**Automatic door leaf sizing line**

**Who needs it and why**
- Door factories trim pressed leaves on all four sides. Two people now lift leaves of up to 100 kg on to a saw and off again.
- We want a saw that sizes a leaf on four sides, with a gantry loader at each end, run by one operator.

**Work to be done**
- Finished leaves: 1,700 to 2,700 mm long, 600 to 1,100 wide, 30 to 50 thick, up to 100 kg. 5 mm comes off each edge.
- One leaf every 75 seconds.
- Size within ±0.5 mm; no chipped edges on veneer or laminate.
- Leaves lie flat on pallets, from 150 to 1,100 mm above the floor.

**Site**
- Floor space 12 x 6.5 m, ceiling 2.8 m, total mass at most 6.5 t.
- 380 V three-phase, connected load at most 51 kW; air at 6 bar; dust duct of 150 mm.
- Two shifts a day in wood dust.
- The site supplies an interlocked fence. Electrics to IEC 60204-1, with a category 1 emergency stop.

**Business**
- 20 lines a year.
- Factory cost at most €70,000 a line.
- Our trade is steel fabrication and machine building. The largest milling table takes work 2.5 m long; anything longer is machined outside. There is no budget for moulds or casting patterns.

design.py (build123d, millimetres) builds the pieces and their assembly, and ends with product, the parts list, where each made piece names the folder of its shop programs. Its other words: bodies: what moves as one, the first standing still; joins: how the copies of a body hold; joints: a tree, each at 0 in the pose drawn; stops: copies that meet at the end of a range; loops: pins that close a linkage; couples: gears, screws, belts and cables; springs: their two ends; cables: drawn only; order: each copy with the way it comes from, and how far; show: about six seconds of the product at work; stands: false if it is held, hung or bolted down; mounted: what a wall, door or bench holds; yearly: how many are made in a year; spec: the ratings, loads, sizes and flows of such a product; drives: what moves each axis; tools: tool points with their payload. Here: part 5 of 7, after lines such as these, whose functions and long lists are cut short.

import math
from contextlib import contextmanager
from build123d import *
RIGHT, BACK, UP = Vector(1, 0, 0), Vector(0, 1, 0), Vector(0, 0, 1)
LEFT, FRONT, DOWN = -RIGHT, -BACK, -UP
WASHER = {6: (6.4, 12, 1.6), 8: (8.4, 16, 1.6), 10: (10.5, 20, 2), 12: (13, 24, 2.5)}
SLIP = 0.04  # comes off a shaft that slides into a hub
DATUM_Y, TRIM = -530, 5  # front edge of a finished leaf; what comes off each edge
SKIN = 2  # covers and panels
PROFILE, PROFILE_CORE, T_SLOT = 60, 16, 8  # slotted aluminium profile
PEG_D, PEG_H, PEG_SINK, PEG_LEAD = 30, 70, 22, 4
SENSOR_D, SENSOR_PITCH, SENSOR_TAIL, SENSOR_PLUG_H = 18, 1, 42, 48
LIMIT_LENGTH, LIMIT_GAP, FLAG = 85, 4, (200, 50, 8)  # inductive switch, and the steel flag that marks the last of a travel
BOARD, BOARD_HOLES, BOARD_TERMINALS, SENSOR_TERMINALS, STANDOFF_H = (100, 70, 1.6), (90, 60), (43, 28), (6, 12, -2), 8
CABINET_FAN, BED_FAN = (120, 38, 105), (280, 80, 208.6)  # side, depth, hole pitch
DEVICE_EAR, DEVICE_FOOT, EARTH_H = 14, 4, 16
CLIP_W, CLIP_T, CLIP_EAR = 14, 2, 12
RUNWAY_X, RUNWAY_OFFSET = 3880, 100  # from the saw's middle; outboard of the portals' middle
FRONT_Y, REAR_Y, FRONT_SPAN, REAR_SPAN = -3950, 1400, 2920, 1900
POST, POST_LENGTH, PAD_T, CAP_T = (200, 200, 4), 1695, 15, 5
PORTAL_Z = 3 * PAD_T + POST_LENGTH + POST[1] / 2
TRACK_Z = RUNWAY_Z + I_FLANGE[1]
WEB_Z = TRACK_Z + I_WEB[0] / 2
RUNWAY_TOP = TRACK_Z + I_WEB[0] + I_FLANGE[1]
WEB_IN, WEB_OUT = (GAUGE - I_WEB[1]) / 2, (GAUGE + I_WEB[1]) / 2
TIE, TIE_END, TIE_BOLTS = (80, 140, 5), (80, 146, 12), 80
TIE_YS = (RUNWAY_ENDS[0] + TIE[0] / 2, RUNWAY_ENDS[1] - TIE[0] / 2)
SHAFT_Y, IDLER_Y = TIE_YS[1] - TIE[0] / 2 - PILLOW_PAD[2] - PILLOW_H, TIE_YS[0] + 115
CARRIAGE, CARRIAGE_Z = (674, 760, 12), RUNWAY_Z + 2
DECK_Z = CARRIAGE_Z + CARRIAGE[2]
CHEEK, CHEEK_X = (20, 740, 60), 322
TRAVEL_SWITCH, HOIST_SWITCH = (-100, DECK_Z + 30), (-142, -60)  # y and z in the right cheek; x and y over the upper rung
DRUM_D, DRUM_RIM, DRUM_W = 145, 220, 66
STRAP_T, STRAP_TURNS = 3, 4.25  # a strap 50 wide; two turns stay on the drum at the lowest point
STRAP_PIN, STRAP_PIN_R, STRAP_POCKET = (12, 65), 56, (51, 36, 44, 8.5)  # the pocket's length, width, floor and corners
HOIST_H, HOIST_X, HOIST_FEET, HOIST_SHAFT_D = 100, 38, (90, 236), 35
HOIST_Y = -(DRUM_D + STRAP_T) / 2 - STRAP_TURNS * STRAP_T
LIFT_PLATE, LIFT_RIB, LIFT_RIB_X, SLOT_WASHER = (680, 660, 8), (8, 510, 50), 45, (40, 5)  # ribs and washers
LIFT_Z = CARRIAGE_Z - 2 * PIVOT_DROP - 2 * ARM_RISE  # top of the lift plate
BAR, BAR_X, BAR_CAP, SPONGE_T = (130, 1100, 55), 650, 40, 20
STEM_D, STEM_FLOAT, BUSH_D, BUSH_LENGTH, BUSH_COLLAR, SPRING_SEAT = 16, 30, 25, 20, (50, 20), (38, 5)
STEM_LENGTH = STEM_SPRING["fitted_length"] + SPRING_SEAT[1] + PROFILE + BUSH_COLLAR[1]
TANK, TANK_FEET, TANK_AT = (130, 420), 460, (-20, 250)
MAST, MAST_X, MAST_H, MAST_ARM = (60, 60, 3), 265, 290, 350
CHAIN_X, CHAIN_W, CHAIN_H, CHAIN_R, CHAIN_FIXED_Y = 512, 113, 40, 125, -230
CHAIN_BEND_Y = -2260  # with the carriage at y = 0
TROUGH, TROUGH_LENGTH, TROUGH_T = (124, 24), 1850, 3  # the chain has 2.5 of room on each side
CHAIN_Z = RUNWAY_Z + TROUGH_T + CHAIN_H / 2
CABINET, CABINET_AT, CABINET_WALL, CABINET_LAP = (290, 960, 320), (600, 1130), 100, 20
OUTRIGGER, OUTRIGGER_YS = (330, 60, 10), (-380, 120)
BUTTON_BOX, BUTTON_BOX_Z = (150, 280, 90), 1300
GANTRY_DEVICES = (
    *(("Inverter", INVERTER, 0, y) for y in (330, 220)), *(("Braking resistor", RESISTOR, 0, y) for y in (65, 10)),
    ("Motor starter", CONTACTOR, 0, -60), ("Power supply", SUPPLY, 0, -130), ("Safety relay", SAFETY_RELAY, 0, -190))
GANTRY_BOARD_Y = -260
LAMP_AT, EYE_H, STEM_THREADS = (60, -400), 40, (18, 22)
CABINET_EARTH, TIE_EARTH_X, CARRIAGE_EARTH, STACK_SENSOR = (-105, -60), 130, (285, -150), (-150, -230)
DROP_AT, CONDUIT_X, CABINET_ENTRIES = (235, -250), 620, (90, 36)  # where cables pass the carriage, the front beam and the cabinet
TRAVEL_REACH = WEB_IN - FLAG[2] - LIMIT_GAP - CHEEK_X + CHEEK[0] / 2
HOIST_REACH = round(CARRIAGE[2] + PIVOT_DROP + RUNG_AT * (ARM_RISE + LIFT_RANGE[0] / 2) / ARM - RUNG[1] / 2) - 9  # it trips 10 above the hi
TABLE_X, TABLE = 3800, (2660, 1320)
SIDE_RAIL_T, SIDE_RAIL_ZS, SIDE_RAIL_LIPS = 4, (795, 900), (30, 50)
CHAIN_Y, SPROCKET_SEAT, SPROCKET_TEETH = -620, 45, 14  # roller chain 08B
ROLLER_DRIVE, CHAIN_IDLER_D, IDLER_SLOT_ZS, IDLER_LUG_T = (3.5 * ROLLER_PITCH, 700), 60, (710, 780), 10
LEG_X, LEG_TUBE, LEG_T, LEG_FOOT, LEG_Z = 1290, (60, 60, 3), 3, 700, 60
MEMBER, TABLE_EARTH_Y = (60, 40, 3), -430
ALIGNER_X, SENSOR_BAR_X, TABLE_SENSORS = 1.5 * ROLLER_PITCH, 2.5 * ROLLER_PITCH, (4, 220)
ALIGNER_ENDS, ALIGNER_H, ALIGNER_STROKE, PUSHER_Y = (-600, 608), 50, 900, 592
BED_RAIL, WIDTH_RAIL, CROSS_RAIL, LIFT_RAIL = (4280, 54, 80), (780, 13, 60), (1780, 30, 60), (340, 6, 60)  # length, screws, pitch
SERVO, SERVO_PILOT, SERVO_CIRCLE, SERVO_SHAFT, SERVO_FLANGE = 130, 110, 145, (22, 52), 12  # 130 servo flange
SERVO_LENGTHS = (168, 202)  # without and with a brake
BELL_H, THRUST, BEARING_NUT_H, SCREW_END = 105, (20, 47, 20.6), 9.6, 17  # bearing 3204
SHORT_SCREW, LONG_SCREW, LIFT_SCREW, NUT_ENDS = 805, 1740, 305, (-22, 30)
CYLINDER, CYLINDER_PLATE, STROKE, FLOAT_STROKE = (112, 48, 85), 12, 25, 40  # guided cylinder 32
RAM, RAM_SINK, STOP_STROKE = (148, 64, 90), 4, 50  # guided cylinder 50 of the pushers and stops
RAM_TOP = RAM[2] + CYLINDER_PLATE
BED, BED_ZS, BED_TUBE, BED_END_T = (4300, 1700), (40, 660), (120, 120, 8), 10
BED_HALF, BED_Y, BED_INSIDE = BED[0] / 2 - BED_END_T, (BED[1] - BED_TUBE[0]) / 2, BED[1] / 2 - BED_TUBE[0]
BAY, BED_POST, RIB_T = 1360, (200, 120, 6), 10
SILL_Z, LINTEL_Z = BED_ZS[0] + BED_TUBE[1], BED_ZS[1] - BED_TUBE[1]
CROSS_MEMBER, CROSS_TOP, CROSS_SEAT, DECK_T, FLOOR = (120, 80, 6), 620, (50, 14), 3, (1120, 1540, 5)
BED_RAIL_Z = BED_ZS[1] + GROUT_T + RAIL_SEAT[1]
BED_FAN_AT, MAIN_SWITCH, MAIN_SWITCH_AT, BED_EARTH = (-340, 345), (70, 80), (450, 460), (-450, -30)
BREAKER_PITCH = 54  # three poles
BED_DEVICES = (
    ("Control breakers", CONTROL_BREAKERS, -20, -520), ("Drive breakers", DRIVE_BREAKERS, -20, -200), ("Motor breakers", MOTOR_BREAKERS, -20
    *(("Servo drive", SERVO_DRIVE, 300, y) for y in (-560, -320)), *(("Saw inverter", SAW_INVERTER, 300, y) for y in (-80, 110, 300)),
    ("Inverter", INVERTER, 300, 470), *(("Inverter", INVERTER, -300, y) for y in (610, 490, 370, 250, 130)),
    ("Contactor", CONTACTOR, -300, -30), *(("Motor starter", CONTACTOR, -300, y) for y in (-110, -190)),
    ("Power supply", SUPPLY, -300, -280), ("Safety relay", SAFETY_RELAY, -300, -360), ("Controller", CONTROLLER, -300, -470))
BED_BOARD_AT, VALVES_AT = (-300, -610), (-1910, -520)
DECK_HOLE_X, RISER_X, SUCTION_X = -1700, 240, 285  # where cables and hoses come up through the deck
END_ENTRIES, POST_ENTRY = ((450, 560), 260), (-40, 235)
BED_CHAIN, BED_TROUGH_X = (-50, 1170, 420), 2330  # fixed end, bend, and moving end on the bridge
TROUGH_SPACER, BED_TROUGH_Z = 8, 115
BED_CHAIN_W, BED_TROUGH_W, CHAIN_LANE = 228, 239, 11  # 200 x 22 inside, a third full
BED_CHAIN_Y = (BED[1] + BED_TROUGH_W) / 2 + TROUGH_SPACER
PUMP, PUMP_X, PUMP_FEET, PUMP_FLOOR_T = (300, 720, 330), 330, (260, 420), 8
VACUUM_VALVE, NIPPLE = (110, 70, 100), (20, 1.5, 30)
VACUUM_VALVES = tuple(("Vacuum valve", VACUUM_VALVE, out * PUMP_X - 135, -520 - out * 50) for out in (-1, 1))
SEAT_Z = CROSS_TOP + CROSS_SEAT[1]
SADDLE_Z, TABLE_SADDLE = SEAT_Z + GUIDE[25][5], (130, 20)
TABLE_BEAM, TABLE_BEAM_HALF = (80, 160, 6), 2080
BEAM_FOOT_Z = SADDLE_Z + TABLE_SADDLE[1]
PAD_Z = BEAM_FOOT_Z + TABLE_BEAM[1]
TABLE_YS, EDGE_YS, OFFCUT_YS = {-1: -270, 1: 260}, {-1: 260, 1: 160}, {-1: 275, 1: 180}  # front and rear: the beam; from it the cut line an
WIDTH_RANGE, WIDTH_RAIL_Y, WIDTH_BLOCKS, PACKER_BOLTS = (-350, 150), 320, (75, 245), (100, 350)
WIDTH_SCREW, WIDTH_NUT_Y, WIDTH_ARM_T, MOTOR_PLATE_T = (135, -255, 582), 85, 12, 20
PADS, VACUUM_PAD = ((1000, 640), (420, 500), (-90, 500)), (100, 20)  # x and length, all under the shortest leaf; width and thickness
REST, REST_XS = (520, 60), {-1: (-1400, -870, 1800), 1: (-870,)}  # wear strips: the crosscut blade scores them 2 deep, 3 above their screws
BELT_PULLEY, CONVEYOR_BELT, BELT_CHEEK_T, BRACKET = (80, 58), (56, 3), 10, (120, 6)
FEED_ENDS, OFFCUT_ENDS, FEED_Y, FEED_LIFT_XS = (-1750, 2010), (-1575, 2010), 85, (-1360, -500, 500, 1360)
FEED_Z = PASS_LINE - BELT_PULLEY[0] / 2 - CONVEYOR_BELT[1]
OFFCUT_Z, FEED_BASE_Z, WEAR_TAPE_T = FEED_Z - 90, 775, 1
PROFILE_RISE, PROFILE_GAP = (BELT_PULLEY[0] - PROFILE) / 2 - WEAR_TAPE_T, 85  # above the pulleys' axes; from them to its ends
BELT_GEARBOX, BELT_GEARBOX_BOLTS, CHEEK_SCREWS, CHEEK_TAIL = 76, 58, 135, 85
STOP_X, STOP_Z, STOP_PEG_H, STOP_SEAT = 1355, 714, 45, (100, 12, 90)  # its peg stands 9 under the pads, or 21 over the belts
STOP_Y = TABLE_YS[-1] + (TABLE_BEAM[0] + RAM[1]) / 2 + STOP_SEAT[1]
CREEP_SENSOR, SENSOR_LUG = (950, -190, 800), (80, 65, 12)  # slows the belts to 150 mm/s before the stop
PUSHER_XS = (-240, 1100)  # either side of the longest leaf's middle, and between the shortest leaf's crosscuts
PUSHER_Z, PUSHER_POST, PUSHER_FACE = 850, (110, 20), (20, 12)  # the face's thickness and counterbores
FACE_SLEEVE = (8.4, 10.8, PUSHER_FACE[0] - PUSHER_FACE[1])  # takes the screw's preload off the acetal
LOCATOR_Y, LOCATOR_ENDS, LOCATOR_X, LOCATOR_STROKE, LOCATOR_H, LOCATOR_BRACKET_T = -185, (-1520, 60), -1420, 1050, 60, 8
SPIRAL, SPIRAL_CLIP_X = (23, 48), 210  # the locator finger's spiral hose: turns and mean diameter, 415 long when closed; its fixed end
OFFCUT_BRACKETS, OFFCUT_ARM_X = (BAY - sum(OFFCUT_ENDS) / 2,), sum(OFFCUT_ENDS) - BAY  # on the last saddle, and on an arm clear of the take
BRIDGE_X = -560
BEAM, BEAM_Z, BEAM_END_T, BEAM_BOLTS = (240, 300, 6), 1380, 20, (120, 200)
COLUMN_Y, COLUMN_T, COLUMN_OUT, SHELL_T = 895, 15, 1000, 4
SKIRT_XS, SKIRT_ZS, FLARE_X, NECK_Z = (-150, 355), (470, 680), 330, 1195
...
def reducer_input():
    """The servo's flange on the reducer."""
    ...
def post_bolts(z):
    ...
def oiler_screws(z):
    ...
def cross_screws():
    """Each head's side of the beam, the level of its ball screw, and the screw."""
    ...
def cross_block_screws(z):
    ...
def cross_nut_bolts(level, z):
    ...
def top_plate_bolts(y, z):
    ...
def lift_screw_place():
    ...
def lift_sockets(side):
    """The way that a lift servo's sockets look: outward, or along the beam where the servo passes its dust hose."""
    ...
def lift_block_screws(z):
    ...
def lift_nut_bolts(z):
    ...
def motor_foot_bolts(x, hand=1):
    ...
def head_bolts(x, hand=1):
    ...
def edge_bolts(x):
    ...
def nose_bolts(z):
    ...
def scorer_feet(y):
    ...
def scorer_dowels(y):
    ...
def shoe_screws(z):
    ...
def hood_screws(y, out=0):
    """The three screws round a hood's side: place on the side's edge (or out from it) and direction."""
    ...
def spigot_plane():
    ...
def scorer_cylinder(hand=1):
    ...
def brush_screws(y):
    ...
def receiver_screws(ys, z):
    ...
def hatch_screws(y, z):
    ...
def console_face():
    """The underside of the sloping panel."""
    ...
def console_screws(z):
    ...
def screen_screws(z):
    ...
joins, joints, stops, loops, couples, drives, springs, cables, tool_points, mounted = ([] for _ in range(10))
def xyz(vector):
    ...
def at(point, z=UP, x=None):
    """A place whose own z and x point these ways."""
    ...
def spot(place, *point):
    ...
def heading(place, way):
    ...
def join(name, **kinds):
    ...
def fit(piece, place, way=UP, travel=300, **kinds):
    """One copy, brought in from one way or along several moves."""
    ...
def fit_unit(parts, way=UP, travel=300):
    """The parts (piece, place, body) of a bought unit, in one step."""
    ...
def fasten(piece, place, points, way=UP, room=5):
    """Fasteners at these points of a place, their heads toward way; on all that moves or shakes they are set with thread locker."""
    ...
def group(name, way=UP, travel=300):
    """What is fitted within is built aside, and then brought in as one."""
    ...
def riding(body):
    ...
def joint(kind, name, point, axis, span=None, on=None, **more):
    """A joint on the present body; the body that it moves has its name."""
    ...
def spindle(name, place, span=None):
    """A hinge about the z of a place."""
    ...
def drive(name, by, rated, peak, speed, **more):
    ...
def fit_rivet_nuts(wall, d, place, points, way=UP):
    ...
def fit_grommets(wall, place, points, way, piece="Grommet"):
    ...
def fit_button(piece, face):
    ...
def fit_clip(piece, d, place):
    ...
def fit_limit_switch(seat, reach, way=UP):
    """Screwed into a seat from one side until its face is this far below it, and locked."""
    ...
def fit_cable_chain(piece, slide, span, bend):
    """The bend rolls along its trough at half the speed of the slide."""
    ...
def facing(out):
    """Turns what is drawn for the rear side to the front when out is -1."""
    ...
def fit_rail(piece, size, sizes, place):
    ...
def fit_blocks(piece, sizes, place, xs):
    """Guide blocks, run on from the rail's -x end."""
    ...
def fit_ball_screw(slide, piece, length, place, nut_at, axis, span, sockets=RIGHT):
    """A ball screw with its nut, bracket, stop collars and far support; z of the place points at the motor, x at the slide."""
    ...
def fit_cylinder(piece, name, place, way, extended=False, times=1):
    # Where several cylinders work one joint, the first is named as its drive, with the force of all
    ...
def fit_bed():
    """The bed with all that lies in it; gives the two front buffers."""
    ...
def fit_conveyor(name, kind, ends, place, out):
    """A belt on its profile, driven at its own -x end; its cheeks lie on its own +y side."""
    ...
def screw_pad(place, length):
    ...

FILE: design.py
def fit_vacuum_table(tag, out):
    table, outward = Pos(0, TABLE_YS[out], 0), BACK * out
    saddles, (belt_arm, *pushers) = ([table * Pos(x, 0, SADDLE_Z) * facing(out) for x in xs] for xs in (spaced(3, BAY), (OFFCUT_ARM_X, *PUSHER_XS)))
    with group(f"{tag} table"):
        middle = table * Pos(0, 0, PAD_Z - TABLE_BEAM[1] / 2)
        beam = fit(f"{tag.title()} table beam", middle)
        for end in (-1, 1):
            fit("Table beam cap", middle * at((end * TABLE_BEAM_HALF, 0, 0), RIGHT * end), RIGHT * end, weld=beam)
        for place in saddles:
            fit(f"{tag.title()} table saddle", place, DOWN, weld=beam)
        arms = [fit(f"{tag.title()} pusher arm", place, DOWN, weld=beam) for place in (*pushers, belt_arm)]
        for place, arm in zip(pushers, arms):
            fit("Pusher post", place * Pos(0, pusher_y(out), PUSHER_Z - SADDLE_Z), weld=arm)
        if out > 0:
            fit("Width arm", table, DOWN, weld=beam)
        else:
            fit("Stop seat", table * Pos(STOP_X, TABLE_BEAM[0] / 2, STOP_Z), BACK, weld=beam)
            fit("Sensor lug", Pos(*CREEP_SENSOR), BACK, weld=beam)
        fasten("Hose nipple", table, grid(SUCTION_X, 0, BEAM_FOOT_Z), DOWN)
    for place in saddles:
        if out > 0:
            fasten("Screw M6x30", place, block_screws(25, TABLE_SADDLE[1], [(0, y) for y in WIDTH_BLOCKS]))
        else:
            fasten("Washer M10", place, grid(0, PACKER_BOLTS, TABLE_SADDLE[1]))
            fasten("Screw M10x70", place, grid(0, PACKER_BOLTS, TABLE_SADDLE[1] + WASHER[10][2]))
    if out > 0:
        for point in width_nut_bolts():
            fit("Screw M8x25", table * at(point, RIGHT), [RIGHT * 90, UP * 400])
    else:
        fasten("Sensor", Pos(), grid(*CREEP_SENSOR))
        fit_clip("Cable clip", POWER, table * spiral_clip())
    for x, length in PADS:
        kind = "Long" if length == PADS[0][1] else "Short"
        pad = fit(f"{kind} pad", table * Pos(x, 0, PAD_Z), glue=beam)  # bedded in sealant round its port and screws
        fit(f"{kind} seal", table * Pos(x, 0, PAD_Z), glue=pad)
        screw_pad(table * Pos(x, 0, PAD_Z), length)
    for x in REST_XS[out]:
        fit("Rest strip", table * Pos(x, 0, PAD_Z))
        screw_pad(table * Pos(x, 0, PAD_Z), REST[0])
    lift, feed = f"{tag} belt lift", table * Pos(sum(FEED_ENDS) / 2, out * FEED_Y, FEED_Z) * facing(out)
    for place in belt_lifts(out):
        fit_cylinder("Cylinder", lift, table * place, outward, extended=True, times=len(FEED_LIFT_XS))
        fasten("Screw M6x55", table * place, cylinder_side_screws(out * CYLINDER[1] / 2), outward)
    with riding(lift):
        for x in FEED_LIFT_XS:
            fit("Feed bracket", feed * Pos(x, 0, FEED_BASE_Z - FEED_Z), outward, 60)
            fasten("Screw M6x16", feed * Pos(x, 0, FEED_BASE_Z - FEED_Z), bracket_screws(BRACKET[1]))
        fit_conveyor(f"{tag} feed belt", "Feed", FEED_ENDS, feed, out)
        fasten("Screw M8x30", feed, profile_screws(FEED_LIFT_XS, PROFILE / 2 + BRACKET[1], PROFILE_RISE), BACK)
    feet = [place * Pos(0, OFFCUT_YS[out], TABLE_SADDLE[1]) for place in (belt_arm, saddles[2])]
    for foot in feet:
        fit("Offcut bracket", foot)
        fasten("Screw M6x16", foot, bracket_screws(BRACKET[1]))
    fit_conveyor(f"{tag} offcut belt", "Offcut", OFFCUT_ENDS, table * Pos(sum(OFFCUT_ENDS) / 2, out * OFFCUT_YS[out], OFFCUT_Z) * facing(out), out)
    for foot in feet:
        fasten("Screw M8x30", foot, profile_screws((0,), PROFILE / 2 + BRACKET[1], OFFCUT_Z + PROFILE_RISE - BEAM_FOOT_Z), BACK)
    for k, arm in enumerate(pushers, 1):
        pusher, base = f"{tag} side pusher {k}", arm * at((0, pusher_y(out), PUSHER_Z - SADDLE_Z), FRONT)
        with group(pusher, UP, 100):
            fit_cylinder("Pusher cylinder", pusher, base, UP, times=1 if out < 0 else 0.5)
            with riding(pusher):
                fit("Pusher face", base * Pos(0, 0, RAM_TOP))
                for piece, z in (("Face sleeve", 0), ("Washer M8", FACE_SLEEVE[2]), ("Screw M8x20", FACE_SLEEVE[2] + WASHER[8][2])):
                    fasten(piece, base, ram_end_screws(RAM_TOP + z)[::3], room=15)
        fasten("Screw M8x25", base, ram_end_screws(8 - PUSHER_POST[1]), DOWN, room=15)


def fit_tables():
    slider = Pos(LOCATOR_X, LOCATOR_Y, SEAT_Z)
    locating = joint("slide", "length locator", spot(slider, 0, 0, 22), RIGHT, (0, LOCATOR_STROKE))
    drive(locating, fit_unit([("Locator", Pos(0, 0, SEAT_Z)), ("Locator slider", slider, locating)]), 700, 2100, 167)
    fasten("Screw M6x50", Pos(0, 0, SEAT_Z), locator_screws((-BAY, 0), 38), room=25)
    for x in spaced(3, BAY):
        fit("Packer", Pos(x, 0, SEAT_Z))
    fit_vacuum_table("front", -1)
    with riding(locating):
        fit("Locator bracket", slider * Pos(0, 0, LOCATOR_H))
        fasten("Screw M6x20", slider, locator_bracket_screws(LOCATOR_H + LOCATOR_BRACKET_T))
        fit_pop_up("locator finger", Pos(LOCATOR_X, LOCATOR_Y, STOP_Z))
    fit_pop_up("end stop", Pos(STOP_X, STOP_Y, STOP_Z))
    with riding("table width"):
        fit_vacuum_table("rear", 1)


def fit_pop_up(name, place):
    fit_cylinder("Stop cylinder", name, place, BACK)
    fasten("Screw M8x70", place, ram_side_screws(RAM[1] / 2 - RAM_SINK), BACK)
    with riding(name):
        fit("Stop peg", place * Pos(0, 0, RAM_TOP))
        fasten("Screw M10x35", place, grid(0, 0, RAM_TOP + STOP_PEG_H - PEG_SINK), room=25)


def fit_column(tag, bridge, out):
    """A column with its rack drive; gives its plate."""
    outward, foot_t = BACK * out, COLUMN_FOOT[2]
    with group(f"{tag} column", outward):
        column = fit(f"{tag.title()} column plate", bridge)
        fit(f"{tag.title()} column shell", bridge, outward, weld=column)
        foot = fit("Column foot", bridge * Pos(sum(BED_BLOCKS) / 2, 0, FOOT_Z) * facing(out), -outward, weld=column)
        lug = bridge * Pos(PINION_X, out * (COLUMN_Y + COLUMN_T), MESH_LUG_Z) * facing(out)
        fit("Mesh lug", lug, outward, weld=column)
        fit("Column gusset", bridge * Pos(sum(BED_BLOCKS) / 2, out * COLUMN_Y, FOOT_Z + foot_t) * facing(out), weld=[column, foot])
        if out > 0:
            tow = bridge * Pos(0, 0, BED_TROUGH_Z + TROUGH_T + CHAIN_H + 2 * CHAIN_R + TOW[2] + 1)
            fit("Tow plate", tow, DOWN, weld=fit("Tow arm", tow, FRONT, weld=column))
            fit_grommets(column, bridge, grid(SCORER_VALVES_X, COLUMN_Y, VALVE_WAY_Z), FRONT)
            fit_limit_switch(bridge * at((BRIDGE_SWITCH[0], COLUMN_Y, BRIDGE_SWITCH[1]), BACK), BRIDGE_REACH, DOWN)
        fit_grommets(column, bridge, grid(0, out * (COLUMN_Y + COLUMN_T), BEAM_WAY_Z), outward, "Trunk grommet")
        place = bridge * reducer_place(out)
        flange = place * reducer_input()
        slow, fast = joint("hinge", f"{tag} pinion", place.position, FRONT), spindle(f"{tag} bridge rotor", flange)
        _, output, hub = fit_unit([("Reducer", place), ("Reducer output", place, slow), ("Reducer input", flange, fast)], outward)
        fasten("Washer M8", place, reducer_bolts(COLUMN_T))
        fasten("Bolt M8x30", place, reducer_bolts(COLUMN_T + WASHER[8][2]))  # a spanner between column and bed locks them once the mesh is set
        fasten("Bolt M8x30", lug, grid(0, 25, place.position.Z - SERVO / 2 - MESH_LUG_Z - 30), DOWN)
        motor = fit_unit([("Brake servo", flange), ("Brake servo rotor", flange, fast)], RIGHT)
        join(hub, clamp=motor[1])
        fasten("Screw M8x25", flange, servo_bolts(-SERVO_FLANGE), DOWN, room=250)
        with riding(slow):
            pinion = fit("Pinion", place, -outward)
            fasten("Set screw M8x10", place, grid(-22.5 + SLIP / 2, 0, 20), LEFT)
    fasten("Screw M8x30", bridge, bed_block_screws(out * BED_Y, FOOT_Z + foot_t))
    couples.append({"follows": slow, "drive": "bridge", "ratio": round(math.degrees(2 / PINION_D), 3), "between": [pinion, f"Rack-{(out + 3) // 2}"], "unit": True})
    couples.append({"follows": fast, "drive": slow, "ratio": 10, "between": [hub, output], "unit": True})
    drive("bridge", motor, 2000, 6000, 1000, brake=True)
    return column


def handed(piece, way):
    """An arbor that turns clockwise as seen from its nut (way -1) has a left-hand thread, which the cut tightens."""
    return piece if way > 0 else f"Left-hand {piece.lower()}"


def fit_blade(name, motor_piece, kind, blade, width, way, rating):
    """Flanges, blade and nut on an arbor; the teeth under the arbor run toward the scorer."""
    with riding(name):
        outward = heading(blade, UP)
        if kind == "Scoring":
            fit("Scorer shim", blade * at((0, 0, -width / 2 - FLANGE_T), DOWN), outward, 80)
        fit(f"{kind} flange", blade * at((0, 0, -width / 2), DOWN), outward, 80)
        fit(f"{kind} blade", blade * Rot(90 - 90 * way, 0, 0), outward, 80)
        fit(f"{kind} flange", blade * Pos(0, 0, width / 2), outward, 80)
        fit(handed("Arbor nut", way), blade * Pos(0, 0, width / 2 + FLANGE_T), outward, 80)
    drive(name, motor_piece, *rating)


def fit_head(tag, head, hand, rip):
    """Motors, blades and hood on a head plate; hand is the side of the blade that the motors lie on."""
    motor_side, blade_side, ahead = BACK * hand, heading(head, FRONT * hand), heading(head, RIGHT)
    carrier = head * Pos(-MOTOR_FOOT - HEAD_PLATE[2] / 2, 0, 0)
    fit("Rip head plate" if rip else "Crosscut head plate", carrier * facing(hand))
    face = head * at(motor_side * HOOD_W / 2, -motor_side)
    sawing = joint("hinge", f"{tag} blade", face.position, heading(head, FRONT))
    motor = fit_unit([(handed("Saw motor", hand), face), (handed("Saw arbor", hand), face, sawing)], ahead)
    fasten("Screw M10x35", carrier, motor_foot_bolts(-HEAD_PLATE[2] / 2, hand), LEFT)
    sides = [head * Pos(motor_side * y) for y in pm((HOOD_W - HOOD_T) / 2)]
    fit("Hood back", sides[1], blade_side)
    fasten("Screw M8x20", face, nose_bolts(HOOD_T))
    fit_blade(sawing, motor, "Saw", face * Pos(0, 0, HOOD_W / 2), KERF, hand, (8.8, 18, 36000))
    floating = f"{tag} scorer float"
    fit_cylinder("Float cylinder", floating, head * scorer_cylinder(hand), -blade_side)
    fasten("Screw M6x55", head * scorer_cylinder(hand), cylinder_side_screws(-hand * CYLINDER[1] / 2), FRONT * hand)
    scorer = head * Pos(SCORER_AT[0], 0, SCORER_AT[1]) * facing(hand)
    face = scorer * at(BACK * SCORER_FACE, FRONT)
    with riding(floating):
        scoring = joint("hinge", f"{tag} scorer", face.position, heading(head, BACK))
        with group(scoring, DOWN):
            motor = fit_unit([(handed("Scoring motor", -hand), face), (handed("Scoring arbor", -hand), face, scoring)])
            for point in scorer_dowels(40):
                fit("Scorer dowel", face * at(point, BACK), press=motor[0])
            fit_blade(scoring, motor, "Scoring", face * Pos(0, 0, SCORER_FACE), SCORE, -hand, (1.1, 2.3, 54000))
            fit("Scorer shoe" if hand > 0 else "Front scorer shoe", scorer * Pos(0, 0, -40 - SHOE[2]), DOWN)
            fasten("Screw M6x20", scorer, shoe_screws(8 - 40 - SHOE[2]), DOWN, room=15)
        fasten("Screw M6x20", face, scorer_feet(40), FRONT)
    with group(f"{tag} hood"):
        band_copy = fit("Hood band", head)
        mouth = head * spigot_plane().location
        fit("Hose clip", mouth * Pos(0, 0, 20), heading(mouth, UP), 60, clamp=fit("Hose spigot", mouth, weld=band_copy))
    fit("Hood lid", sides[0], blade_side)
    for side in sides:
        for point, way in hood_screws(0, SKIN):
            fasten("Button screw M5x10", side, [point], way)
    fit("Brush skirt", head * Pos(-motor_side * (HOOD_W / 2 + 3)), blade_side)
    fasten("Button screw M5x16", head, brush_screws(-hand * (HOOD_W / 2 + 6)), -motor_side)


def saw_units():
    """Each head's place on the bridge, the side of its motors, the y of its saddle and its range."""
    rip_x = BEAM[0] / 2 + SLIDE_FRONT + HEAD_PLATE[2] + MOTOR_FOOT
    rear = TABLE_YS[1] + EDGE_YS[1]
    return {
        "front rip": (Pos(rip_x, DATUM_Y, ARBOR_Z), -1, DATUM_Y - RIP_Y, FRONT_RIP_RANGE),
        "rear rip": (Pos(rip_x, rear, ARBOR_Z), 1, rear + RIP_Y, REAR_RIP_RANGE),
        "crosscut": (at((*CROSSCUT_AT, ARBOR_Z), UP, FRONT), 1, CROSSCUT_AT[1] + MOTOR_FOOT - SLIDE_W / 2, CROSSCUT_RANGE),
    }


def beam_face(side, y):
    return at((side * BEAM[0] / 2, y, BEAM_Z), RIGHT * side, BACK * side)


def fit_beam(bridge):
    beam = fit("Bridge beam", bridge * Pos(0, 0, BEAM_Z))
    for out in (-1, 1):
        fit("Beam end", bridge * Pos(0, out * (COLUMN_Y - BEAM_END_T / 2), 0), BACK * out, weld=beam)
    lines = [(side, bridge * beam_face(side, 0) * Pos(0, z, 0)) for side in (-1, 1) for z in pm(CROSS_RAIL_Z)]
    for side, line in lines:
        fit("Rail riser", line, RIGHT * side, weld=beam)
    for side, line in lines:
        fit_rail("Cross rail", 25, CROSS_RAIL, line * Pos(0, 0, RISER))
    for tag, (_, _, y, span) in reversed(saw_units().items()):
        side = cross_screws()[tag][0]
        with riding(joint("slide", f"{tag} slide", (bridge * beam_face(side, y)).position, BACK, span)):
            for z in pm(CROSS_RAIL_Z):
                fit_blocks("Guide block", CROSS_RAIL, bridge * beam_face(side, 0) * Pos(0, z, RISER), pm(CROSS_BLOCKS / 2, side * y))


def fit_saw_unit(tag, bridge):
    (head, hand, y, _), (side, level, _, _) = saw_units()[tag], cross_screws()[tag]
    head, face, outward, slide = bridge * head, bridge * beam_face(side, y), RIGHT * side, f"{tag} slide"
    with riding(slide):
        fit("Saddle", face * Pos(0, 0, SADDLE_BACK), outward)
        fasten("Screw M6x50", face, cross_block_screws(SADDLE_FRONT - 9), room=15)
        fasten("Screw M8x25", face, cross_nut_bolts(level, SADDLE_BACK + SLIDE_T - 8), room=15)
        lift = joint("slide", f"{tag} lift", spot(face, 0, 0, SADDLE_FRONT), UP, HEAD_RANGE)
        for x in pm(LIFT_RAIL_X):
            rail = face * at((x, sum(SADDLE_YS) / 2, SADDLE_FRONT), UP, BACK)
            fit_rail("Lift rail", 25, LIFT_RAIL, rail)
            with riding(lift):
                fit_blocks("Guide block", LIFT_RAIL, rail, [z - sum(SADDLE_YS) / 2 for z in LIFT_BLOCKS])
        fit("Top plate", face)
        fasten("Screw M8x35", face, top_plate_bolts(SADDLE_YS[1] + MOTOR_PLATE_T, (SADDLE_BACK + SADDLE_FRONT) / 2), BACK)
        fit_ball_screw(lift, "Lift screw", LIFT_SCREW, face * lift_screw_place(), lift_screw_place().position.Y - LIFT_NUT, UP, HEAD_RANGE, lift_sockets(side))
        with riding(lift):
            fit("Slide", face * Pos(0, 0, SLIDE_FRONT - SLIDE_T), outward)
            fasten("Screw M6x20", face, lift_block_screws(SLIDE_FRONT - 9), room=15)
            fasten("Screw M8x25", face, lift_nut_bolts(SLIDE_FRONT - 9), room=15)
            with group(f"{tag} head", outward, 400):
                fit_head(tag, head, hand, side > 0)
            if side < 0:
                fasten("Screw M10x40", head, edge_bolts(-MOTOR_FOOT - HEAD_PLATE[2]), LEFT)
                return
            fasten("Screw M10x40", head, head_bolts(-MOTOR_FOOT, hand), RIGHT)
            cover = head * Pos(0, hand * sum(HEAD_PLATE[0]) / 2, 0)
            shell = fit("Head cover", cover, [RIGHT * 80, UP * 600])
            fit_grommets(shell, cover, grid(MOTOR_FOOT, pm(sum(HEAD_PLATE[0]) / 2 - HEAD_WAY[0]), HEAD_WAY[1]), RIGHT)
            for out in (-1, 1):
                fasten("Button screw M5x10", cover, grid(-MOTOR_FOOT - HEAD_PLATE[2] / 2, out * ((HEAD_PLATE[0][1] - HEAD_PLATE[0][0]) / 2 + SKIN), HEAD_COVER_SCREWS), BACK * out)

def fit_hoops(bridge):
    for k, (name, way) in enumerate((("Left hoop", LEFT), ("Right hoop", RIGHT))):
        top = bridge * Pos(HOOP_XS[k], 0, HOOP_TOP)
        with group(name.lower(), way, 120):
            tube = fit(name, top * Pos(0, 0, -HOOP[1] / 2))
            for out in (-1, 1):
                post = fit("Hoop post", bridge * Pos(HOOP_XS[k], out * (COLUMN_Y + HOOP[1] / 2), 0), DOWN, weld=tube)
                fit(f"{name} arm", bridge * Pos(0, out * (COLUMN_Y - HOOP_ARM[0] / 2), HOOP_ARM_Z), DOWN, weld=post)
        for out in (-1, 1):
            fasten("Screw M10x30", bridge, grid(HOOP_SCREWS[k], out * (COLUMN_Y + COLUMN_T), HOOP_ARM_Z - 20), BACK * out)
        fasten("Sensor", top, grid(0, HOOP_SENSORS[:1 + 2 * k], -HOOP[1]), DOWN)  # one sees the leaf; the outer ones what lies on the rails
        fasten("Sensor plug", top, grid(0, HOOP_SENSORS[:1 + 2 * k], SENSOR_TAIL - HOOP[1]))
    top = bridge * Pos(HOOP_XS[0], 0, HOOP_TOP)
    fit_rivet_nuts("Left hoop-1", 6, top, receiver_screws(RECEIVER_CLAMPS, 0))
    with group("air receiver"):
        receiver = fit("Air receiver", top * Pos(RECEIVER_AT[0], 0, RECEIVER_AT[1]))
        for y, way in zip(RECEIVER_CLAMPS, (FRONT, BACK)):
            fit("Receiver clamp", top * Pos(0, y, 0), way, clamp=receiver)
    fasten("Screw M6x20", top, receiver_screws(RECEIVER_CLAMPS, 10))


def fit_manifold(bridge):
    (low, high), beam_top = MANIFOLD_ZS, bridge * Pos(0, 0, BEAM_Z + BEAM[1] / 2)
    fit_unit([("Oil pump", beam_top), ("Oil pump head", beam_top)])
    fasten("Screw M6x12", beam_top, oiler_screws(6))
    fasten("Conduit gland", beam_top, [Vector(*p) for p in GLANDS.values()])
    with group("dust manifold"):
        floor = fit("Manifold floor", bridge * Pos(0, 0, low))
        for port in HOSE_PORTS:
            fit("Inlet spigot", bridge * Pos(*port, low - INLET_H), DOWN, weld=floor)
        walls = [fit(f"{side} manifold wall", bridge * Pos(0, 0, (low + high) / 2), weld=floor) for side in ("Left", "Right")]
        fit("Manifold lid", bridge * Pos(0, 0, high - MANIFOLD_T), weld=walls)
        mouth = bridge * at((MANIFOLD_X, MANIFOLD[-1][1] + SKIN / 2, (low + high) / 2), BACK)
        outlet = fit("Outlet", mouth, BACK, weld=walls)
        post = fit("Manifold post", bridge * Pos(*POST_AT), DOWN, weld=floor)
        fit("Post base", beam_top, DOWN, weld=post)
        for k, port in enumerate(HOSE_PORTS, 1):
            fit("Hose clip", bridge * Pos(*port, low - (INLET_H + HOSE_CLIP[1]) / 2), DOWN, 40, clamp=f"Inlet spigot-{k}")
    fasten("Screw M6x20", beam_top, post_bolts(POST_BASE[2]))
    fasten("Suction switch", bridge, [Vector(*p, high) for p in SWITCHES_AT])
    fit_clip("Cable clip", POWER, bridge * Pos(MANIFOLD_X, LID_CLIP_Y, high))
    fit("Outlet cuff", mouth * Pos(0, 0, SPIGOT_H - OUTLET_CUFF[2]), BACK, 60, press=outlet)
    front = bridge * Pos(0, MANIFOLD[0][1] - SKIN / 2, (low + high) / 2)
    for point in hatch_screws(0, 0):
        fit_rivet_nuts(walls[point.X > MANIFOLD_X], 4, front, [point], FRONT)
    with group("hatch", FRONT):
        hatch = fit("Hatch", front)
        fit("Hatch seal", front, BACK, glue=hatch)
    fasten("Button screw M4x10", front, hatch_screws(-SKIN, 0), FRONT)


def fit_bridge_covers(bridge):
    for tag, out in (("Front", -1), ("Rear", 1)):
        with group(f"{tag.lower()} drive cover", BACK * out, 170):
            fit_grommets(fit(f"{tag} drive cover", bridge), bridge, grid(COVER_WAY_XS, out * COVER_WAY_Y, SKIRT_ZS[0] - SKIN - COVER_PLAY), DOWN)
            if out < 0:
                wall = bridge * Pos(SKIRT_XS[0] - SKIN, 0, 0)
                fit_unit([("Pendant", wall), ("Pendant keys", wall)], LEFT)
                fasten("Button screw M5x10", wall, pendant_screws(SKIN), RIGHT)
        for x, way in zip(SKIRT_XS, (LEFT, RIGHT)):
            fasten("Button screw M5x10", bridge, cover_screws(x + way.X * SKIN, out, SKIRT_SCREWS), way)
    fit("Beam cover", bridge * facing(-1), FRONT)
    fasten("Button screw M5x10", bridge, lap_screws(-COLUMN_OUT - SKIN), FRONT)
    for side in (-1, 1):
        fasten("Button screw M5x10", bridge, cover_screws(side * (BEAM[0] / 2 + SKIN), -1, HEAD_SCREWS), RIGHT * side)


def fit_saw():
    buffers, bridge = fit_bed(), Pos(BRIDGE_X, 0, 0)
    fit_tables()
    with riding(joint("slide", "bridge", (BRIDGE_X, 0, FOOT_Z), RIGHT, BRIDGE_RANGE)):
        for y in pm(BED_Y):
            fit_blocks("Bed block", BED_RAIL, Pos(0, y, BED_RAIL_Z), [BRIDGE_X + x for x in BED_BLOCKS])
        column = fit_column("front", bridge, -1)
        fit_column("rear", bridge, 1)
        with group("beam", UP, 400):
            fit_beam(bridge)
        for out in (-1, 1):
            fasten("Screw M12x35", bridge, beam_bolts(out * (COLUMN_Y + COLUMN_T)), BACK * out)
        fit("Junction box", bridge * junction_place(), BACK)
        fasten("Earth stud", bridge * junction_place(), grid(*BRIDGE_EARTH, 0))
        fasten("Screw M5x16", bridge * junction_place(), device_holes(JUNCTION_BOX, DEVICE_FOOT))
        fit("Scorer valves", bridge * scorer_valve_place(), FRONT)
        fasten("Screw M5x16", bridge * scorer_valve_place(), device_holes(SCORER_VALVES, DEVICE_FOOT))
        for tag, (side, level, screw, length) in cross_screws().items():
            *_, y, span = saw_units()[tag]
            fit_ball_screw(f"{tag} slide", screw, length, bridge * cross_screw_place(side, level), COLUMN_Y + COLUMN_T - y, BACK, span)
        for tag in saw_units():
            fit_saw_unit(tag, bridge)
        fit_hoops(bridge)
        fit_manifold(bridge)
        fit_bridge_covers(bridge)
    fit_cable_chain("Bridge cable chain", "bridge", BRIDGE_RANGE, at((BED_CHAIN[1], BED_CHAIN_Y, BED_TROUGH_Z + TROUGH_T + CHAIN_H / 2 + CHAIN_R), UP, BACK))
    stops.extend({"joint": "bridge", "at": end, "between": [column, buffer]} for end, buffer in zip(BRIDGE_RANGE, buffers))


def fit_pedestal():
    foot = Pos(*PEDESTAL_AT)
    with group("pedestal"):
        mounted.append(fit("Pedestal base", foot))
        post = fit("Pedestal post", foot, weld=mounted[-1])
        shell = fit("Console shell", foot, weld=post)
        ends = [fit(piece, foot * Pos(0, out * (CONSOLE_W - CONSOLE_END_T) / 2, 0), BACK * out, weld=shell) for piece, out in (("Socket end", -1), ("Console end", 1))]
        shelf = foot * Pos(SHELF_WAY[0], 0, CONSOLE[3][1] + (SKIN + SHELF[1]) / 2)
        tube = fit("Scanner shelf", shelf, weld=ends)
        fit_rivet_nuts(tube, 4, shelf, grid(0, pm(70, SCANNER_Y), SHELF[1] / 2))
        for y, inward, end in ((SHELF_WAY[1], UP, FRONT), (SCANNER_Y, DOWN, BACK)):
            fit("Small grommet", shelf * at(BACK * y - inward * (SHELF[1] / 2 - SHELF[2]), inward), [inward * 20, end * 600], press=tube)
    fasten("Data socket", foot, grid(*DATA_SOCKET_AT), FRONT)
    fit_button("Handset", foot * at((*HANDSET_AT, CONSOLE[1][1] - SKIN / 2), DOWN))
    fit("Scanner", shelf * Pos(0, SCANNER_Y, SHELF[1] / 2))
    fasten("Button screw M4x16", shelf, grid(0, pm(70, SCANNER_Y), SHELF[1] / 2 + 6))
    face = foot * console_face()
    with group("operator panel", heading(face, UP)):
        fit_rivet_nuts(fit("Console panel", face), 4, face, screen_screws(SKIN))
        fit("Touch screen", face * Pos(0, 0, SKIN), heading(face, UP))
        fasten("Button screw M4x16", face, screen_screws(SKIN + SCREEN[2]))
        for piece, x in zip(("Stop button", "Start button"), pm(45)):
            fit_button(piece, face * Pos(x, BUTTONS_Y, SKIN))
    fasten("Button screw M5x10", face, console_screws(SKIN))


# ---- Wiring

to = dict  # legs of a way, along one axis after the other


def onto(point, axes):
    return {axis: getattr(Vector(point), axis.upper()) for axis in axes}


def wire(d, *way, finish="black rubber", place=Location()):
    """A cable or hose through rounded corners; in its way, a name is the body that carries what follows, and a number the radius."""
    body, radius, corners = "frame", 4 * d, []
    for item in way:
        if isinstance(item, str):
            body = item
        elif isinstance(item, (int, float)):
            radius = item or 4 * d
        elif isinstance(item, dict):
            for axis, value in item.items():
                point = Vector(*{**onto(corners[-1][0], "xyz"), axis: value}.values())
                if (point - corners[-1][0]).length > 0.1:
                    corners.append((point, body, radius))
        else:
            corners.append((Vector(item), body, radius))
    legs = [b[0] - a[0] for a, b in zip(corners, corners[1:])]
    shares = [leg.length * (0.98 if k in (0, len(legs) - 1) else 0.495) for k, leg in enumerate(legs)]
    through = [(corners[0][1], corners[0][0], legs[0])]
    for k, (corner, body, radius) in enumerate(corners[1:-1]):
        before, after = legs[k].normalized(), legs[k + 1].normalized()
        turn = math.radians(before.get_angle(after))
        setback = min(radius * math.tan(turn / 2), *shares[k:k + 2])
        through.append((body, corner - before * setback, before))
        if setback > min(80, 10 * d):
            through.append((body, corner + (after - before).normalized() * setback * math.tan(turn / 4), before + after))
        if setback > 1:
            through.append((body, corner + after * setback, after))
    through.append((corners[-1][1], corners[-1][0], legs[-1]))
    cables.append({"d": d, "finish": finish, "through": [[body, xyz(spot(place, point)), xyz(heading(place, ahead.normalized()))] for body, point, ahead in through]})


def panel_terminals(floor, layout, board_at):
    """The line, load and control terminals of a panel's units, by name; a bank of breakers has a load terminal for each."""
    board = floor * Pos(*board_at)
    line = {"Sensor board": [spot(board, BOARD_TERMINALS[0], 0, STANDOFF_H + 5)]}
    load = {"Sensor board": [spot(board, point) for point in grid(spaced(*SENSOR_TERMINALS), pm(BOARD_TERMINALS[1]), STANDOFF_H + 6)]}
    control = {"Sensor board": [spot(board, 0, 0, STANDOFF_H + 9)]}
    for piece, (length, width, height), x, y in layout:
        ways = spaced(width // BREAKER_PITCH if piece.endswith("breakers") else 1, BREAKER_PITCH, y)
        line.setdefault(piece, []).append(spot(floor, x + 6 - length / 2, y, height))
        load.setdefault(piece, []).extend(spot(floor, x + length / 2 - 9, way, height - 30) for way in ways)
        control.setdefault(piece, []).append(spot(floor, x + length / 2 - 28, y, height))
    return line, load, control


def link(d, start, end, z, place=Location()):
    """A lead between two terminals of a panel, over the units at height z."""
    wire(d, start, to(z=z), (end.X, end.Y, z), end, place=place)


def wire_bed_panel():
    """Each unit has a breaker and a lead of its own; gives the load terminals."""
    line, load, control = panel_terminals(Pos(-BAY, 0, SILL_Z + FLOOR[2]), BED_DEVICES, BED_BOARD_AT)
    power_z, stop_z, bus_z, mains_z = spaced(4, 20, TRUNK_Z - 60)
    switch = Vector(MAIN_SWITCH[1] - BED_HALF, *MAIN_SWITCH_AT)
    for unit, z in zip(("Contactor", "Control breakers"), pm(15)):
        end = line[unit][0]
        wire(MAINS, switch + Vector(0, -15, z), to(x=end.X), onto(end, "yz"))
    for unit in ("Drive breakers", "Motor breakers"):
        link(MAINS, load["Contactor"][0], line[unit][0], mains_z)
    branches = {"Drive breakers": ((POWER, "Servo drive"), (BRANCH, "Saw inverter")), "Motor breakers": ((BRANCH, "Motor starter"), (LEAD, "Inverter")), "Control breakers": ((LEAD, "Power supply"),)}
    for bank, units in branches.items():
        for breaker, (d, end) in zip(load[bank], [(d, end) for d, unit in units for end in sorted(line[unit], key=lambda point: point.Y)]):
            link(d, breaker, end, power_z)
    for unit in ("Safety relay", "Controller", "Sensor board"):
        link(SIGNAL, load["Power supply"][0], line[unit][0], power_z)
    amplifiers = [*control["Servo drive"], *control["Saw inverter"], *control["Inverter"]]
    for end in (*control["Contactor"], *control["Controller"], *amplifiers):
        link(SIGNAL, control["Safety relay"][0], end + FRONT * 15, stop_z)
    for start, end in zip([*control["Controller"], *amplifiers], amplifiers):
        link(SIGNAL, start + BACK * 15, end, bus_z)
    for end in (*control["Motor starter"], *control["Sensor board"]):
        link(SIGNAL, control["Controller"][0], end, bus_z)
    return load


def chain_way(slide, line, ends, lane):
    """The way through a cable chain whose lower run lies along the y of a line; ends: its fixed end, bend and moving end."""
    fixed, bend, moving = ends
    corner = lambda y, z: spot(line, lane, y, z)
    return [corner(fixed, 0), f"{slide} chain", CHAIN_R, corner(bend - CHAIN_R, 0), corner(bend - CHAIN_R, 2 * CHAIN_R), 0, slide, corner(moving, 2 * CHAIN_R)]


def chain_bands(slide, line, ends, width, d, place=Location()):
    mouth = ends[1] + CHAIN_R + CHAIN_H / 2 + 5
    for x in pm((width - d) / 2):
        for body, y, z in (("frame", ends[0], 0), (slide, ends[2], 2 * CHAIN_R)):
            wire(d, body, (x, y, z), f"{slide} chain", to(y=mouth), finish=CHAIN_BLUE, place=place * line)


def servo_plugs(flange, length):
    """For power and encoder: the lead's size, a point before its socket, and the socket."""
    return [(d, spot(flange, 130, 0, z), spot(flange, 90, 0, z)) for d, z in ((LEAD, -50), (SIGNAL, 45 - length))]


def wire_gantry(tag, side, y):
    runway, travel, lift = Pos(side * RUNWAY_X, 0, 0), f"{tag} travel", f"{tag} lift"
    lay = lambda d, *way, **more: wire(d, *way, place=runway, **more)
    floor, drum_z = Pos(*CABINET_AT, TRACK_Z + OUTRIGGER[2]), DECK_Z + HOIST_H
    inputs, panel, control = panel_terminals(floor * Pos(0, 0, 3), GANTRY_DEVICES, (0, GANTRY_BOARD_Y))
    (left, middle, right), entry_z = spaced(3, CABINET_ENTRIES[0], CABINET_AT[0]), floor.position.Z + CABINET_ENTRIES[1]
    (front, rear), overhead = pm(CABINET[1] / 2, CABINET_AT[1]), floor.position.Z + 220
    above = lambda point: (point.X, point.Y, overhead)
    link(LEAD, inputs["Motor starter"][0], inputs["Power supply"][0], overhead - 40, runway)
    for unit in ("Safety relay", "Sensor board"):
        link(SIGNAL, panel["Power supply"][0], inputs[unit][0], overhead - 40, runway)
    for end, output, resistor in zip(inputs["Inverter"], panel["Inverter"], panel["Braking resistor"]):
        link(LEAD, panel["Motor starter"][0], end, overhead - 30, runway)
        link(LEAD, output + FRONT * 25, resistor, overhead - 40, runway)
    for end in (*control["Motor starter"], *control["Inverter"]):
        link(SIGNAL, control["Safety relay"][0], end + FRONT * 15, overhead - 15, runway)
    link(SIGNAL, *control["Inverter"], overhead, runway)
    radii, hub = [(DRUM_D + STRAP_T) / 2 + STRAP_T * k / 4 for k in range(round(4 * STRAP_TURNS) + 1)], Vector(0, y + HOIST_Y, drum_z)
    turns = [hub + Vector(0, after, before).rotate(Axis.X, -90 * k) for k, (before, after) in enumerate(zip(radii, radii[1:]))]
    lay(STRAP_T, travel, hub + UP * (STRAP_PIN_R + STRAP_PIN[0] / 2), hub + UP * radii[0], -HOIST_Y, *turns, to(z=CARRIAGE_Z), lift, to(z=LIFT_Z + EYE_H))  # the flat strap is drawn round
    lay(SIGNAL, panel["Sensor board"][0], to(z=overhead), onto(spot(floor, *LAMP_AT, CABINET[2] - 25), "yxz"))
    lay(SIGNAL, panel["Power supply"][0], to(z=overhead + 40, y=rear - SKIN - CABINET_FAN[1]))

    # Supply, stop circuit, bus, sensor signals and air come up a rear post from the floor duct.
    post_x = (REAR_SPAN + POST[0]) / 2 - side * RUNWAY_OFFSET + 55
    feed = [(post_x, REAR_Y - 50, 0), 90, to(z=PORTAL_Z - 30, y=REAR_Y + POST[0] / 2 + 20), to(x=right + 150), (right, rear + 130, PORTAL_Z), to(z=entry_z, y=rear)]
    lay(THIN_CONDUIT, *feed)
    for d, end in ((BRANCH, inputs["Motor starter"][0]), (SIGNAL, panel["Safety relay"][0]), (SIGNAL, control["Inverter"][0]), (LEAD, control["Sensor board"][0])):
        lay(d, *feed, 0, to(y=rear - 100, z=overhead), above(end), end)

    tie = [(left, rear, entry_z), 100, to(y=rear + 130), (left - 150, rear + 130, RUNWAY_TOP + 30), (left - 330, TIE_YS[1], RUNWAY_TOP + 16), to(x=-WEB_OUT), (-WEB_OUT - 140, TIE_YS[1] - 60, WEB_Z + 135), to(y=SHAFT_Y - 150)]
    lay(THIN_CONDUIT, *tie)
    lay(POWER, panel["Inverter"][0], to(z=overhead, x=left), to(z=entry_z), *tie)
    earth = spot(floor, *CABINET_EARTH, 3 + EARTH_H)
    lay(SIGNAL, *feed, 0, to(y=rear - 100, z=overhead), above(earth), earth, finish=EARTH)
    lay(SIGNAL, earth, to(z=overhead), (left, rear - 100, overhead), to(z=entry_z), *tie[:5], 0, (TIE_EARTH_X, TIE_YS[1], WEB_Z + TIE[1] / 2 + EARTH_H), finish=EARTH)

    line, ends = Pos(CHAIN_X, 0, CHAIN_Z), (CHAIN_FIXED_Y, CHAIN_BEND_Y + y / 2, y)
    chain_bands(travel, line, ends, CHAIN_W, 30, runway)
    carriage = lambda lane: [(left + min(lane, POWER), front + 100, overhead), to(z=entry_z, y=front - 100), (CHAIN_X + lane, 0, CHAIN_Z), *chain_way(travel, line, ends, lane), to(y=y + 130 + lane)]
    lay(POWER, panel["Inverter"][1], to(z=overhead), *carriage(-POWER), to(x=HOIST_X + 185, y=y + HOIST_Y - 105), to(x=HOIST_X + 130))
    lay(SIGNAL, travel, (HOIST_X + 130, y + HOIST_Y - 75, DECK_Z + 200), to(x=CARRIAGE_EARTH[0]), (CARRIAGE_EARTH[0], y + CARRIAGE_EARTH[1], DECK_Z + EARTH_H), finish=EARTH)
    limits = [panel["Safety relay"][0], to(z=overhead), *carriage(2 * POWER), to(x=MAST_X + 100, y=y + TRAVEL_SWITCH[0])]
    tail = CHEEK_X - CHEEK[0] / 2 + TRAVEL_REACH - LIMIT_LENGTH
    lay(SIGNAL, *limits, to(x=tail - 45, z=TRAVEL_SWITCH[1]), to(x=tail))
    lay(SIGNAL, *limits, to(x=MAST_X - 50, y=y + 90, z=WEB_Z), to(x=HOIST_SWITCH[0], y=y + HOIST_SWITCH[1], z=DECK_Z + LIMIT_LENGTH - HOIST_REACH))
    tank = Vector(TANK_AT[0], y + TANK_AT[1], LIFT_Z + TANK[0] / 2 + 4)
    drop = [travel, (DROP_AT[0], y + DROP_AT[1], DECK_Z + 40), 110, to(z=CARRIAGE_Z - 115), f"{tag} upper inner arms", to(x=1040), f"{tag} lower outer arms", to(z=tank.Z + 70), lift, (65, y + DROP_AT[1], tank.Z), to(y=tank.Y - TANK[0] / 2)]
    lay(32, *drop)
    lay(LEAD, panel["Sensor board"][5], to(z=overhead), *carriage(0), to(x=DROP_AT[0] + 100, y=y + DROP_AT[1]), to(x=DROP_AT[0]), *drop)
    lay(SIGNAL, lift, (-55, tank.Y - TANK[0] / 2, tank.Z), to(y=y + STACK_SENSOR[1], x=STACK_SENSOR[0], z=LIFT_Z + 34))
    lay(AIR_MAIN, *feed, 0, to(y=rear - 100, z=overhead), *carriage(POWER), to(x=DROP_AT[0] + 115, y=y + DROP_AT[1]), to(x=DROP_AT[0]), *drop)
    bar_z = LIFT_Z - LIFT_PLATE[2] + BUSH_COLLAR[1] - STEM_LENGTH
    for k, out in ((1, -1), (2, 1)):
        lay(SUCTION, lift, tank + RIGHT * out * TANK[1] / 2, to(x=out * 350), (out * BAR_X, tank.Y - 30, tank.Z), f"{tag} bar {k}", to(z=bar_z))

    face, box_x = FRONT_Y - POST[0] / 2, -side * (RUNWAY_OFFSET + (FRONT_SPAN + POST[0] + BUTTON_BOX[2]) / 2)
    station = [(middle, front, entry_z), 90, to(y=front - 100), (middle - 10, 200, TRACK_Z), to(y=FRONT_Y + 420), *[(middle - 10, FRONT_Y + 230, PORTAL_Z)] * (side > 0), (-side * CONDUIT_X, FRONT_Y + 230, PORTAL_Z), to(y=face - 85),
               (-side * (CONDUIT_X + 350), face - 15, PORTAL_Z), to(x=box_x + side * 75), (box_x - side * 5, face - 15, PORTAL_Z - 80), (box_x, FRONT_Y - 30, BUTTON_BOX_Z + 230), to(z=BUTTON_BOX_Z + BUTTON_BOX[1] / 2)]
    lay(THIN_CONDUIT, *station)
    lay(LEAD, panel["Safety relay"][0], to(z=overhead), (middle, front + 90, overhead), to(z=entry_z), *station)


def wire_roller_table(side, panel, valves):
    table_x = lambda x: side * (TABLE_X - x)
    lane, z = END_ENTRIES[0][0], END_ENTRIES[1]
    trunk = [to(z=TRUNK_Z, y=lane, x=side * (BED_HALF - 190)), to(z=z, x=side * (BED_HALF + 60)), to(z=8, x=table_x(LEG_X - 70)), to(z=ROLLER_DRIVE[1])]
    wire(LEAD, panel["Inverter"][4 + (side > 0)], *trunk, to(x=table_x(ROLLER_DRIVE[0]), y=CHAIN_Y + 145))
    wire(SIGNAL, panel["Earth stud"], *trunk, to(x=table_x(ROLLER_DRIVE[0] + 50), y=TABLE_EARTH_Y, z=SIDE_RAIL_ZS[0] + 40), to(x=table_x(ROLLER_DRIVE[0]), z=SIDE_RAIL_ZS[0] + EARTH_H), finish=EARTH)
    for sensor, terminal in zip(table_sensors(SIDE_RAIL_ZS[0] - SENSOR_TAIL), panel["Sensor board"][4 * (side > 0):]):
        wire(SIGNAL, terminal, *trunk, to(x=table_x(SENSOR_BAR_X)), onto(sensor, "yz"))
    for x in pm(ALIGNER_X):
        wire(AIR, *valves, *trunk, to(x=table_x(x + 60), y=PUSHER_Y, z=SIDE_RAIL_ZS[0] + 20), to(x=table_x(x + 28)), finish=AIR_TUBE)


def wire_vacuum_table(tag, out, panel, valves):
    body, y = "table width" if out > 0 else "frame", TABLE_YS[out]
    lane, z = y + out * TABLE_LANE[0], TABLE_LANE[1]
    riser = lambda x, y, top: [to(x=x), 110, (x, (TRUNK_Y + y) / 2, SILL_Z), body, (x, y, TRUNK_Z - 60), 0, to(z=top)]
    trunk = [to(z=TRUNK_Z, y=TRUNK_Y), *riser(RISER_X, lane, z)]
    for k, (ends, belt_y, belt_z, carrier) in enumerate(((FEED_ENDS, FEED_Y, FEED_Z, f"{tag} belt lift"), (OFFCUT_ENDS, OFFCUT_YS[out], OFFCUT_Z, body)), 2):
        plug = Vector(ends[out < 0] - 245, y + out * (belt_y + PROFILE / 2 + BELT_CHEEK_T + BELT_GEARBOX / 2 + 14), belt_z)
        wire(LEAD, panel["Inverter"][k], *trunk, to(x=plug.X - 50 + out * 120), (plug.X - 50, plug.Y, z), carrier, onto(plug, "zx"))
    for lift in belt_lifts(out):
        wire(AIR, *valves, *trunk, to(x=lift.position.X, y=y + out * (TABLE_BEAM[0] / 2 + CYLINDER[1])), finish=AIR_TUBE)
    for x in PUSHER_XS:
        wire(AIR, *valves, *trunk, to(x=x - 120, y=y + out * (pusher_y(out) - 30), z=PUSHER_Z), to(x=x - RAM[0] / 2), finish=AIR_TUBE)
    floor, nipple = Vector(BAY, 0, SILL_Z + PUMP_FLOOR_T), BEAM_FOOT_Z - NIPPLE[2]
    pump, valve = floor + RIGHT * out * PUMP_X, floor + Vector(*VACUUM_VALVES[out > 0][2:], VACUUM_VALVE[2] / 2)
    pump_bay = to(z=TRUNK_Z, y=TRUNK_Y, x=BAY / 2 + 120)
    wire(SIGNAL, panel["Controller"][0], pump_bay, onto(valve + Vector(20, 0, VACUUM_VALVE[2] / 2), "yxz"))
    wire(AIR_BRANCH, *valves, pump_bay, onto(valve + Vector(5, 20, VACUUM_VALVE[2] / 2), "yxz"), finish=AIR_TUBE)
    wire(LEAD, panel["Motor starter"][out > 0], pump_bay, onto(pump + Vector(0, 120, PUMP[2] / 2 + 110), "yxz"))
    wire(SUCTION, pump + Vector(0, -PUMP[1] / 2, 260), onto(valve + RIGHT * VACUUM_VALVE[0] / 2, "yzx"))
    wire(SUCTION, valve + LEFT * VACUUM_VALVE[0] / 2, *(riser(SUCTION_X, y, nipple) if out > 0 else [to(x=SUCTION_X, y=y, z=nipple)]))


def wire_locator_finger(supply):
    """A spiral hose, stretched from its clip to the slider, takes up the locator's stroke."""
    (turns, d), clip = SPIRAL, spot(Pos(0, TABLE_YS[-1], 0) * spiral_clip(), 0, 0, CLIP_T + POWER / 2)
    port = Vector(LOCATOR_X + RAM[0] / 2, LOCATOR_Y + d / 2, clip.Z)
    start, end, quarters, coil = clip.X - 45, port.X + 45, 4 * turns - 3, []
    for k in range(quarters + 1):
        corner = Vector(start + (end - start) * k / quarters, LOCATOR_Y, clip.Z) + Vector(0, -d / 2, d / 2).rotate(Axis.X, -90 * k)
        coil += ["frame" if corner.X > end + LOCATOR_STROKE else "length locator", corner]
    wire(AIR, *supply, onto(clip, "yz"), to(x=start + 30), *coil, port + RIGHT * 15, port, finish=AIR_TUBE)


def wire_pedestal(panel):
    foot, x, z = Pos(*PEDESTAL_AT), POST_ENTRY[0] - BAY / 2, POST_ENTRY[1]
    face, port = foot * console_face(), spot(foot, PEDESTAL_POST[0] / 2 - 5, 0, 110)
    floor = [(x, -BED_INSIDE + 10, z), 110, to(y=-BED[1] / 2 - 100), (x - 15, -1010, 17), 520, (-540, -1750, 17), (-900, -2230, 17), (-1420, -2150, 17), (port.X + 130, port.Y, port.Z), port]
    wire(32, *floor)
    below = lambda point: [spot(face, point + DOWN * 45), spot(face, point)]
    for unit, end in (("Controller", below(Vector(0, SCREEN_Y, SKIN - 35))), ("Safety relay", below(Vector(-45, BUTTONS_Y, SKIN - 25))), ("Controller", below(Vector(45, BUTTONS_Y, SKIN - 25))),
                      ("Controller", [spot(foot, *HANDSET_AT, CONSOLE[1][1] + z) for z in (60, 24)]), ("Controller", [spot(foot, *DATA_SOCKET_AT) + BACK * 25]),
                      ("Controller", [spot(foot, *SHELF_WAY, 720), to(z=CONSOLE[3][1] + 30, y=PEDESTAL_AT[1] + SCANNER_Y), to(z=CONSOLE[3][1] + SHELF[1] + 1)])):
        wire(SIGNAL, panel[unit][0], to(z=TRUNK_Z, y=60 - BED_INSIDE, x=x), to(z=z), *floor, 0, to(x=PEDESTAL_AT[0], z=CONSOLE[1][1] + 40), *end)

def wire_head(tag, port, saw_way, scorer_way, air_way, lift_ways):
    (head, hand, y, _), side, bridge = saw_units()[tag], cross_screws()[tag][0], Pos(BRIDGE_X, 0, 0)
    slide, lift, gland = f"{tag} slide", f"{tag} lift", Vector(*GLANDS[tag], BEAM_Z + BEAM[1] / 2 + 10)
    on_head = lambda *corners: [spot(head, x, hand * y, z) for x, y, z in corners]
    mouth, crown = on_head((-55, 100 if side > 0 else 82, 260))[0], gland.Z + ARCHES[tag]
    arch = [gland, 115, to(z=crown), slide, *[to(y=mouth.Y)] * (abs(mouth.Y - gland.Y) > 300), (mouth.X, mouth.Y, crown), lift, mouth]
    wire(CONDUIT, "bridge", *arch, place=bridge)
    trunk = [(gland.X, gland.Y + 150, BEAM_WAY_Z), to(y=gland.Y)]
    (way_y, way_z), (scorer_x, scorer_z) = HEAD_WAY, SCORER_AT
    inside = [*trunk, *arch, 0, *on_head((-55, way_y, way_z))]
    wire(BRANCH, *saw_way, *inside, *on_head((130, way_y, way_z), (95, 85, 0), (95, 180, 0)), place=bridge)
    wire(LEAD, *scorer_way, *inside, *on_head((150, way_y, way_z), (150, way_y, scorer_z), (150, 310, scorer_z)), f"{tag} scorer float", *on_head((scorer_x, 310, scorer_z), (scorer_x, SCORER_FACE + 245, scorer_z)), place=bridge)
    base = scorer_cylinder().position
    wire(AIR, *air_way, *inside, *on_head((150, way_y, way_z), (base.X, base.Y, way_z + 10), base), finish=AIR_TUBE, place=bridge)
    for way, (d, before, socket) in zip(lift_ways, servo_plugs(beam_face(side, y) * lift_screw_place() * at((0, 0, BELL_H), DOWN, lift_sockets(side)), SERVO_LENGTHS[1])):
        past_servo = grid(before.X, mouth.Y, crown) if side > 0 else grid(before.X + SERVO / 2 + 20, (mouth.Y, before.Y), crown)
        wire(d, *way, *trunk, *arch[:-3], 0, *past_servo, before, socket, place=bridge)
    spigot, inlet = head * spigot_plane().location, Vector(*port, MANIFOLD_ZS[0])
    # The hose stretches to four times its shortest length, and is clipped over a spigot at each end.
    wire(HOSE_OUTSIDE, lift, spot(spigot, 0, 0, SPIGOT_H), 400, spot(spigot, 0, 0, SPIGOT_H + 130), "bridge", inlet + DOWN * 190, inlet + DOWN * INLET_H, finish=DUST_HOSE, place=bridge)


def loom_way(start, loom, slot, encoder=False):
    """From the panel through the cable chain into the rear column, as seen from the bridge; and the lead's offset in its loom."""
    u, v, _ = (RIGHT * LOOM_RINGS[encoder]).rotate(Axis.Z, 60 * slot + 30 * encoder)
    lane = spaced(18, CHAIN_LANE)[6 * loom + slot]
    line, ends = bed_chain_line()
    line *= Pos(0, 0, 6 if encoder else -4)
    entry = Vector(200 - BED_HALF, END_ENTRIES[0][1] + u, END_ENTRIES[1] + v) + (UP * 22).rotate(Axis.X, 120 * loom)
    turn, hole = -BED_HALF - 150 - lane / 2, BRIDGE_X + COVER_WAY_XS[3 + loom] + u
    way = [(330 - BED_HALF, entry.Y, TRUNK_Z), (330 - BED_HALF, entry.Y, entry.Z), 60, (turn, entry.Y, entry.Z), (turn, BED_CHAIN_Y + lane, line.position.Z),
           *chain_way("bridge", line, ends, lane), 50, (hole, COVER_WAY_Y + v, line.position.Z + 2 * CHAIN_R), (hole, COVER_WAY_Y + v, SKIRT_ZS[0] + 40), (hole, COVER_WAY_Y + v - 8, SKIRT_ZS[1] - 60),
           (BRIDGE_X + COLUMN_LANES[loom] + u, COVER_WAY_Y + v, NECK_Z - 60)]
    on_bridge = lambda item: item if isinstance(item, (str, int, float)) else Vector(item) + LEFT * BRIDGE_X
    return [*map(on_bridge, [*start, (start[-1].X, start[-1].Y, TRUNK_Z), *way]), 0], Vector(u, 0, v)


def bed_chain_line():
    return at((0, BED_CHAIN_Y, BED_TROUGH_Z + TROUGH_T + CHAIN_H / 2), UP, BACK), (-BED_CHAIN[0], -BED_CHAIN[1], -BED_CHAIN[2] - BRIDGE_X)
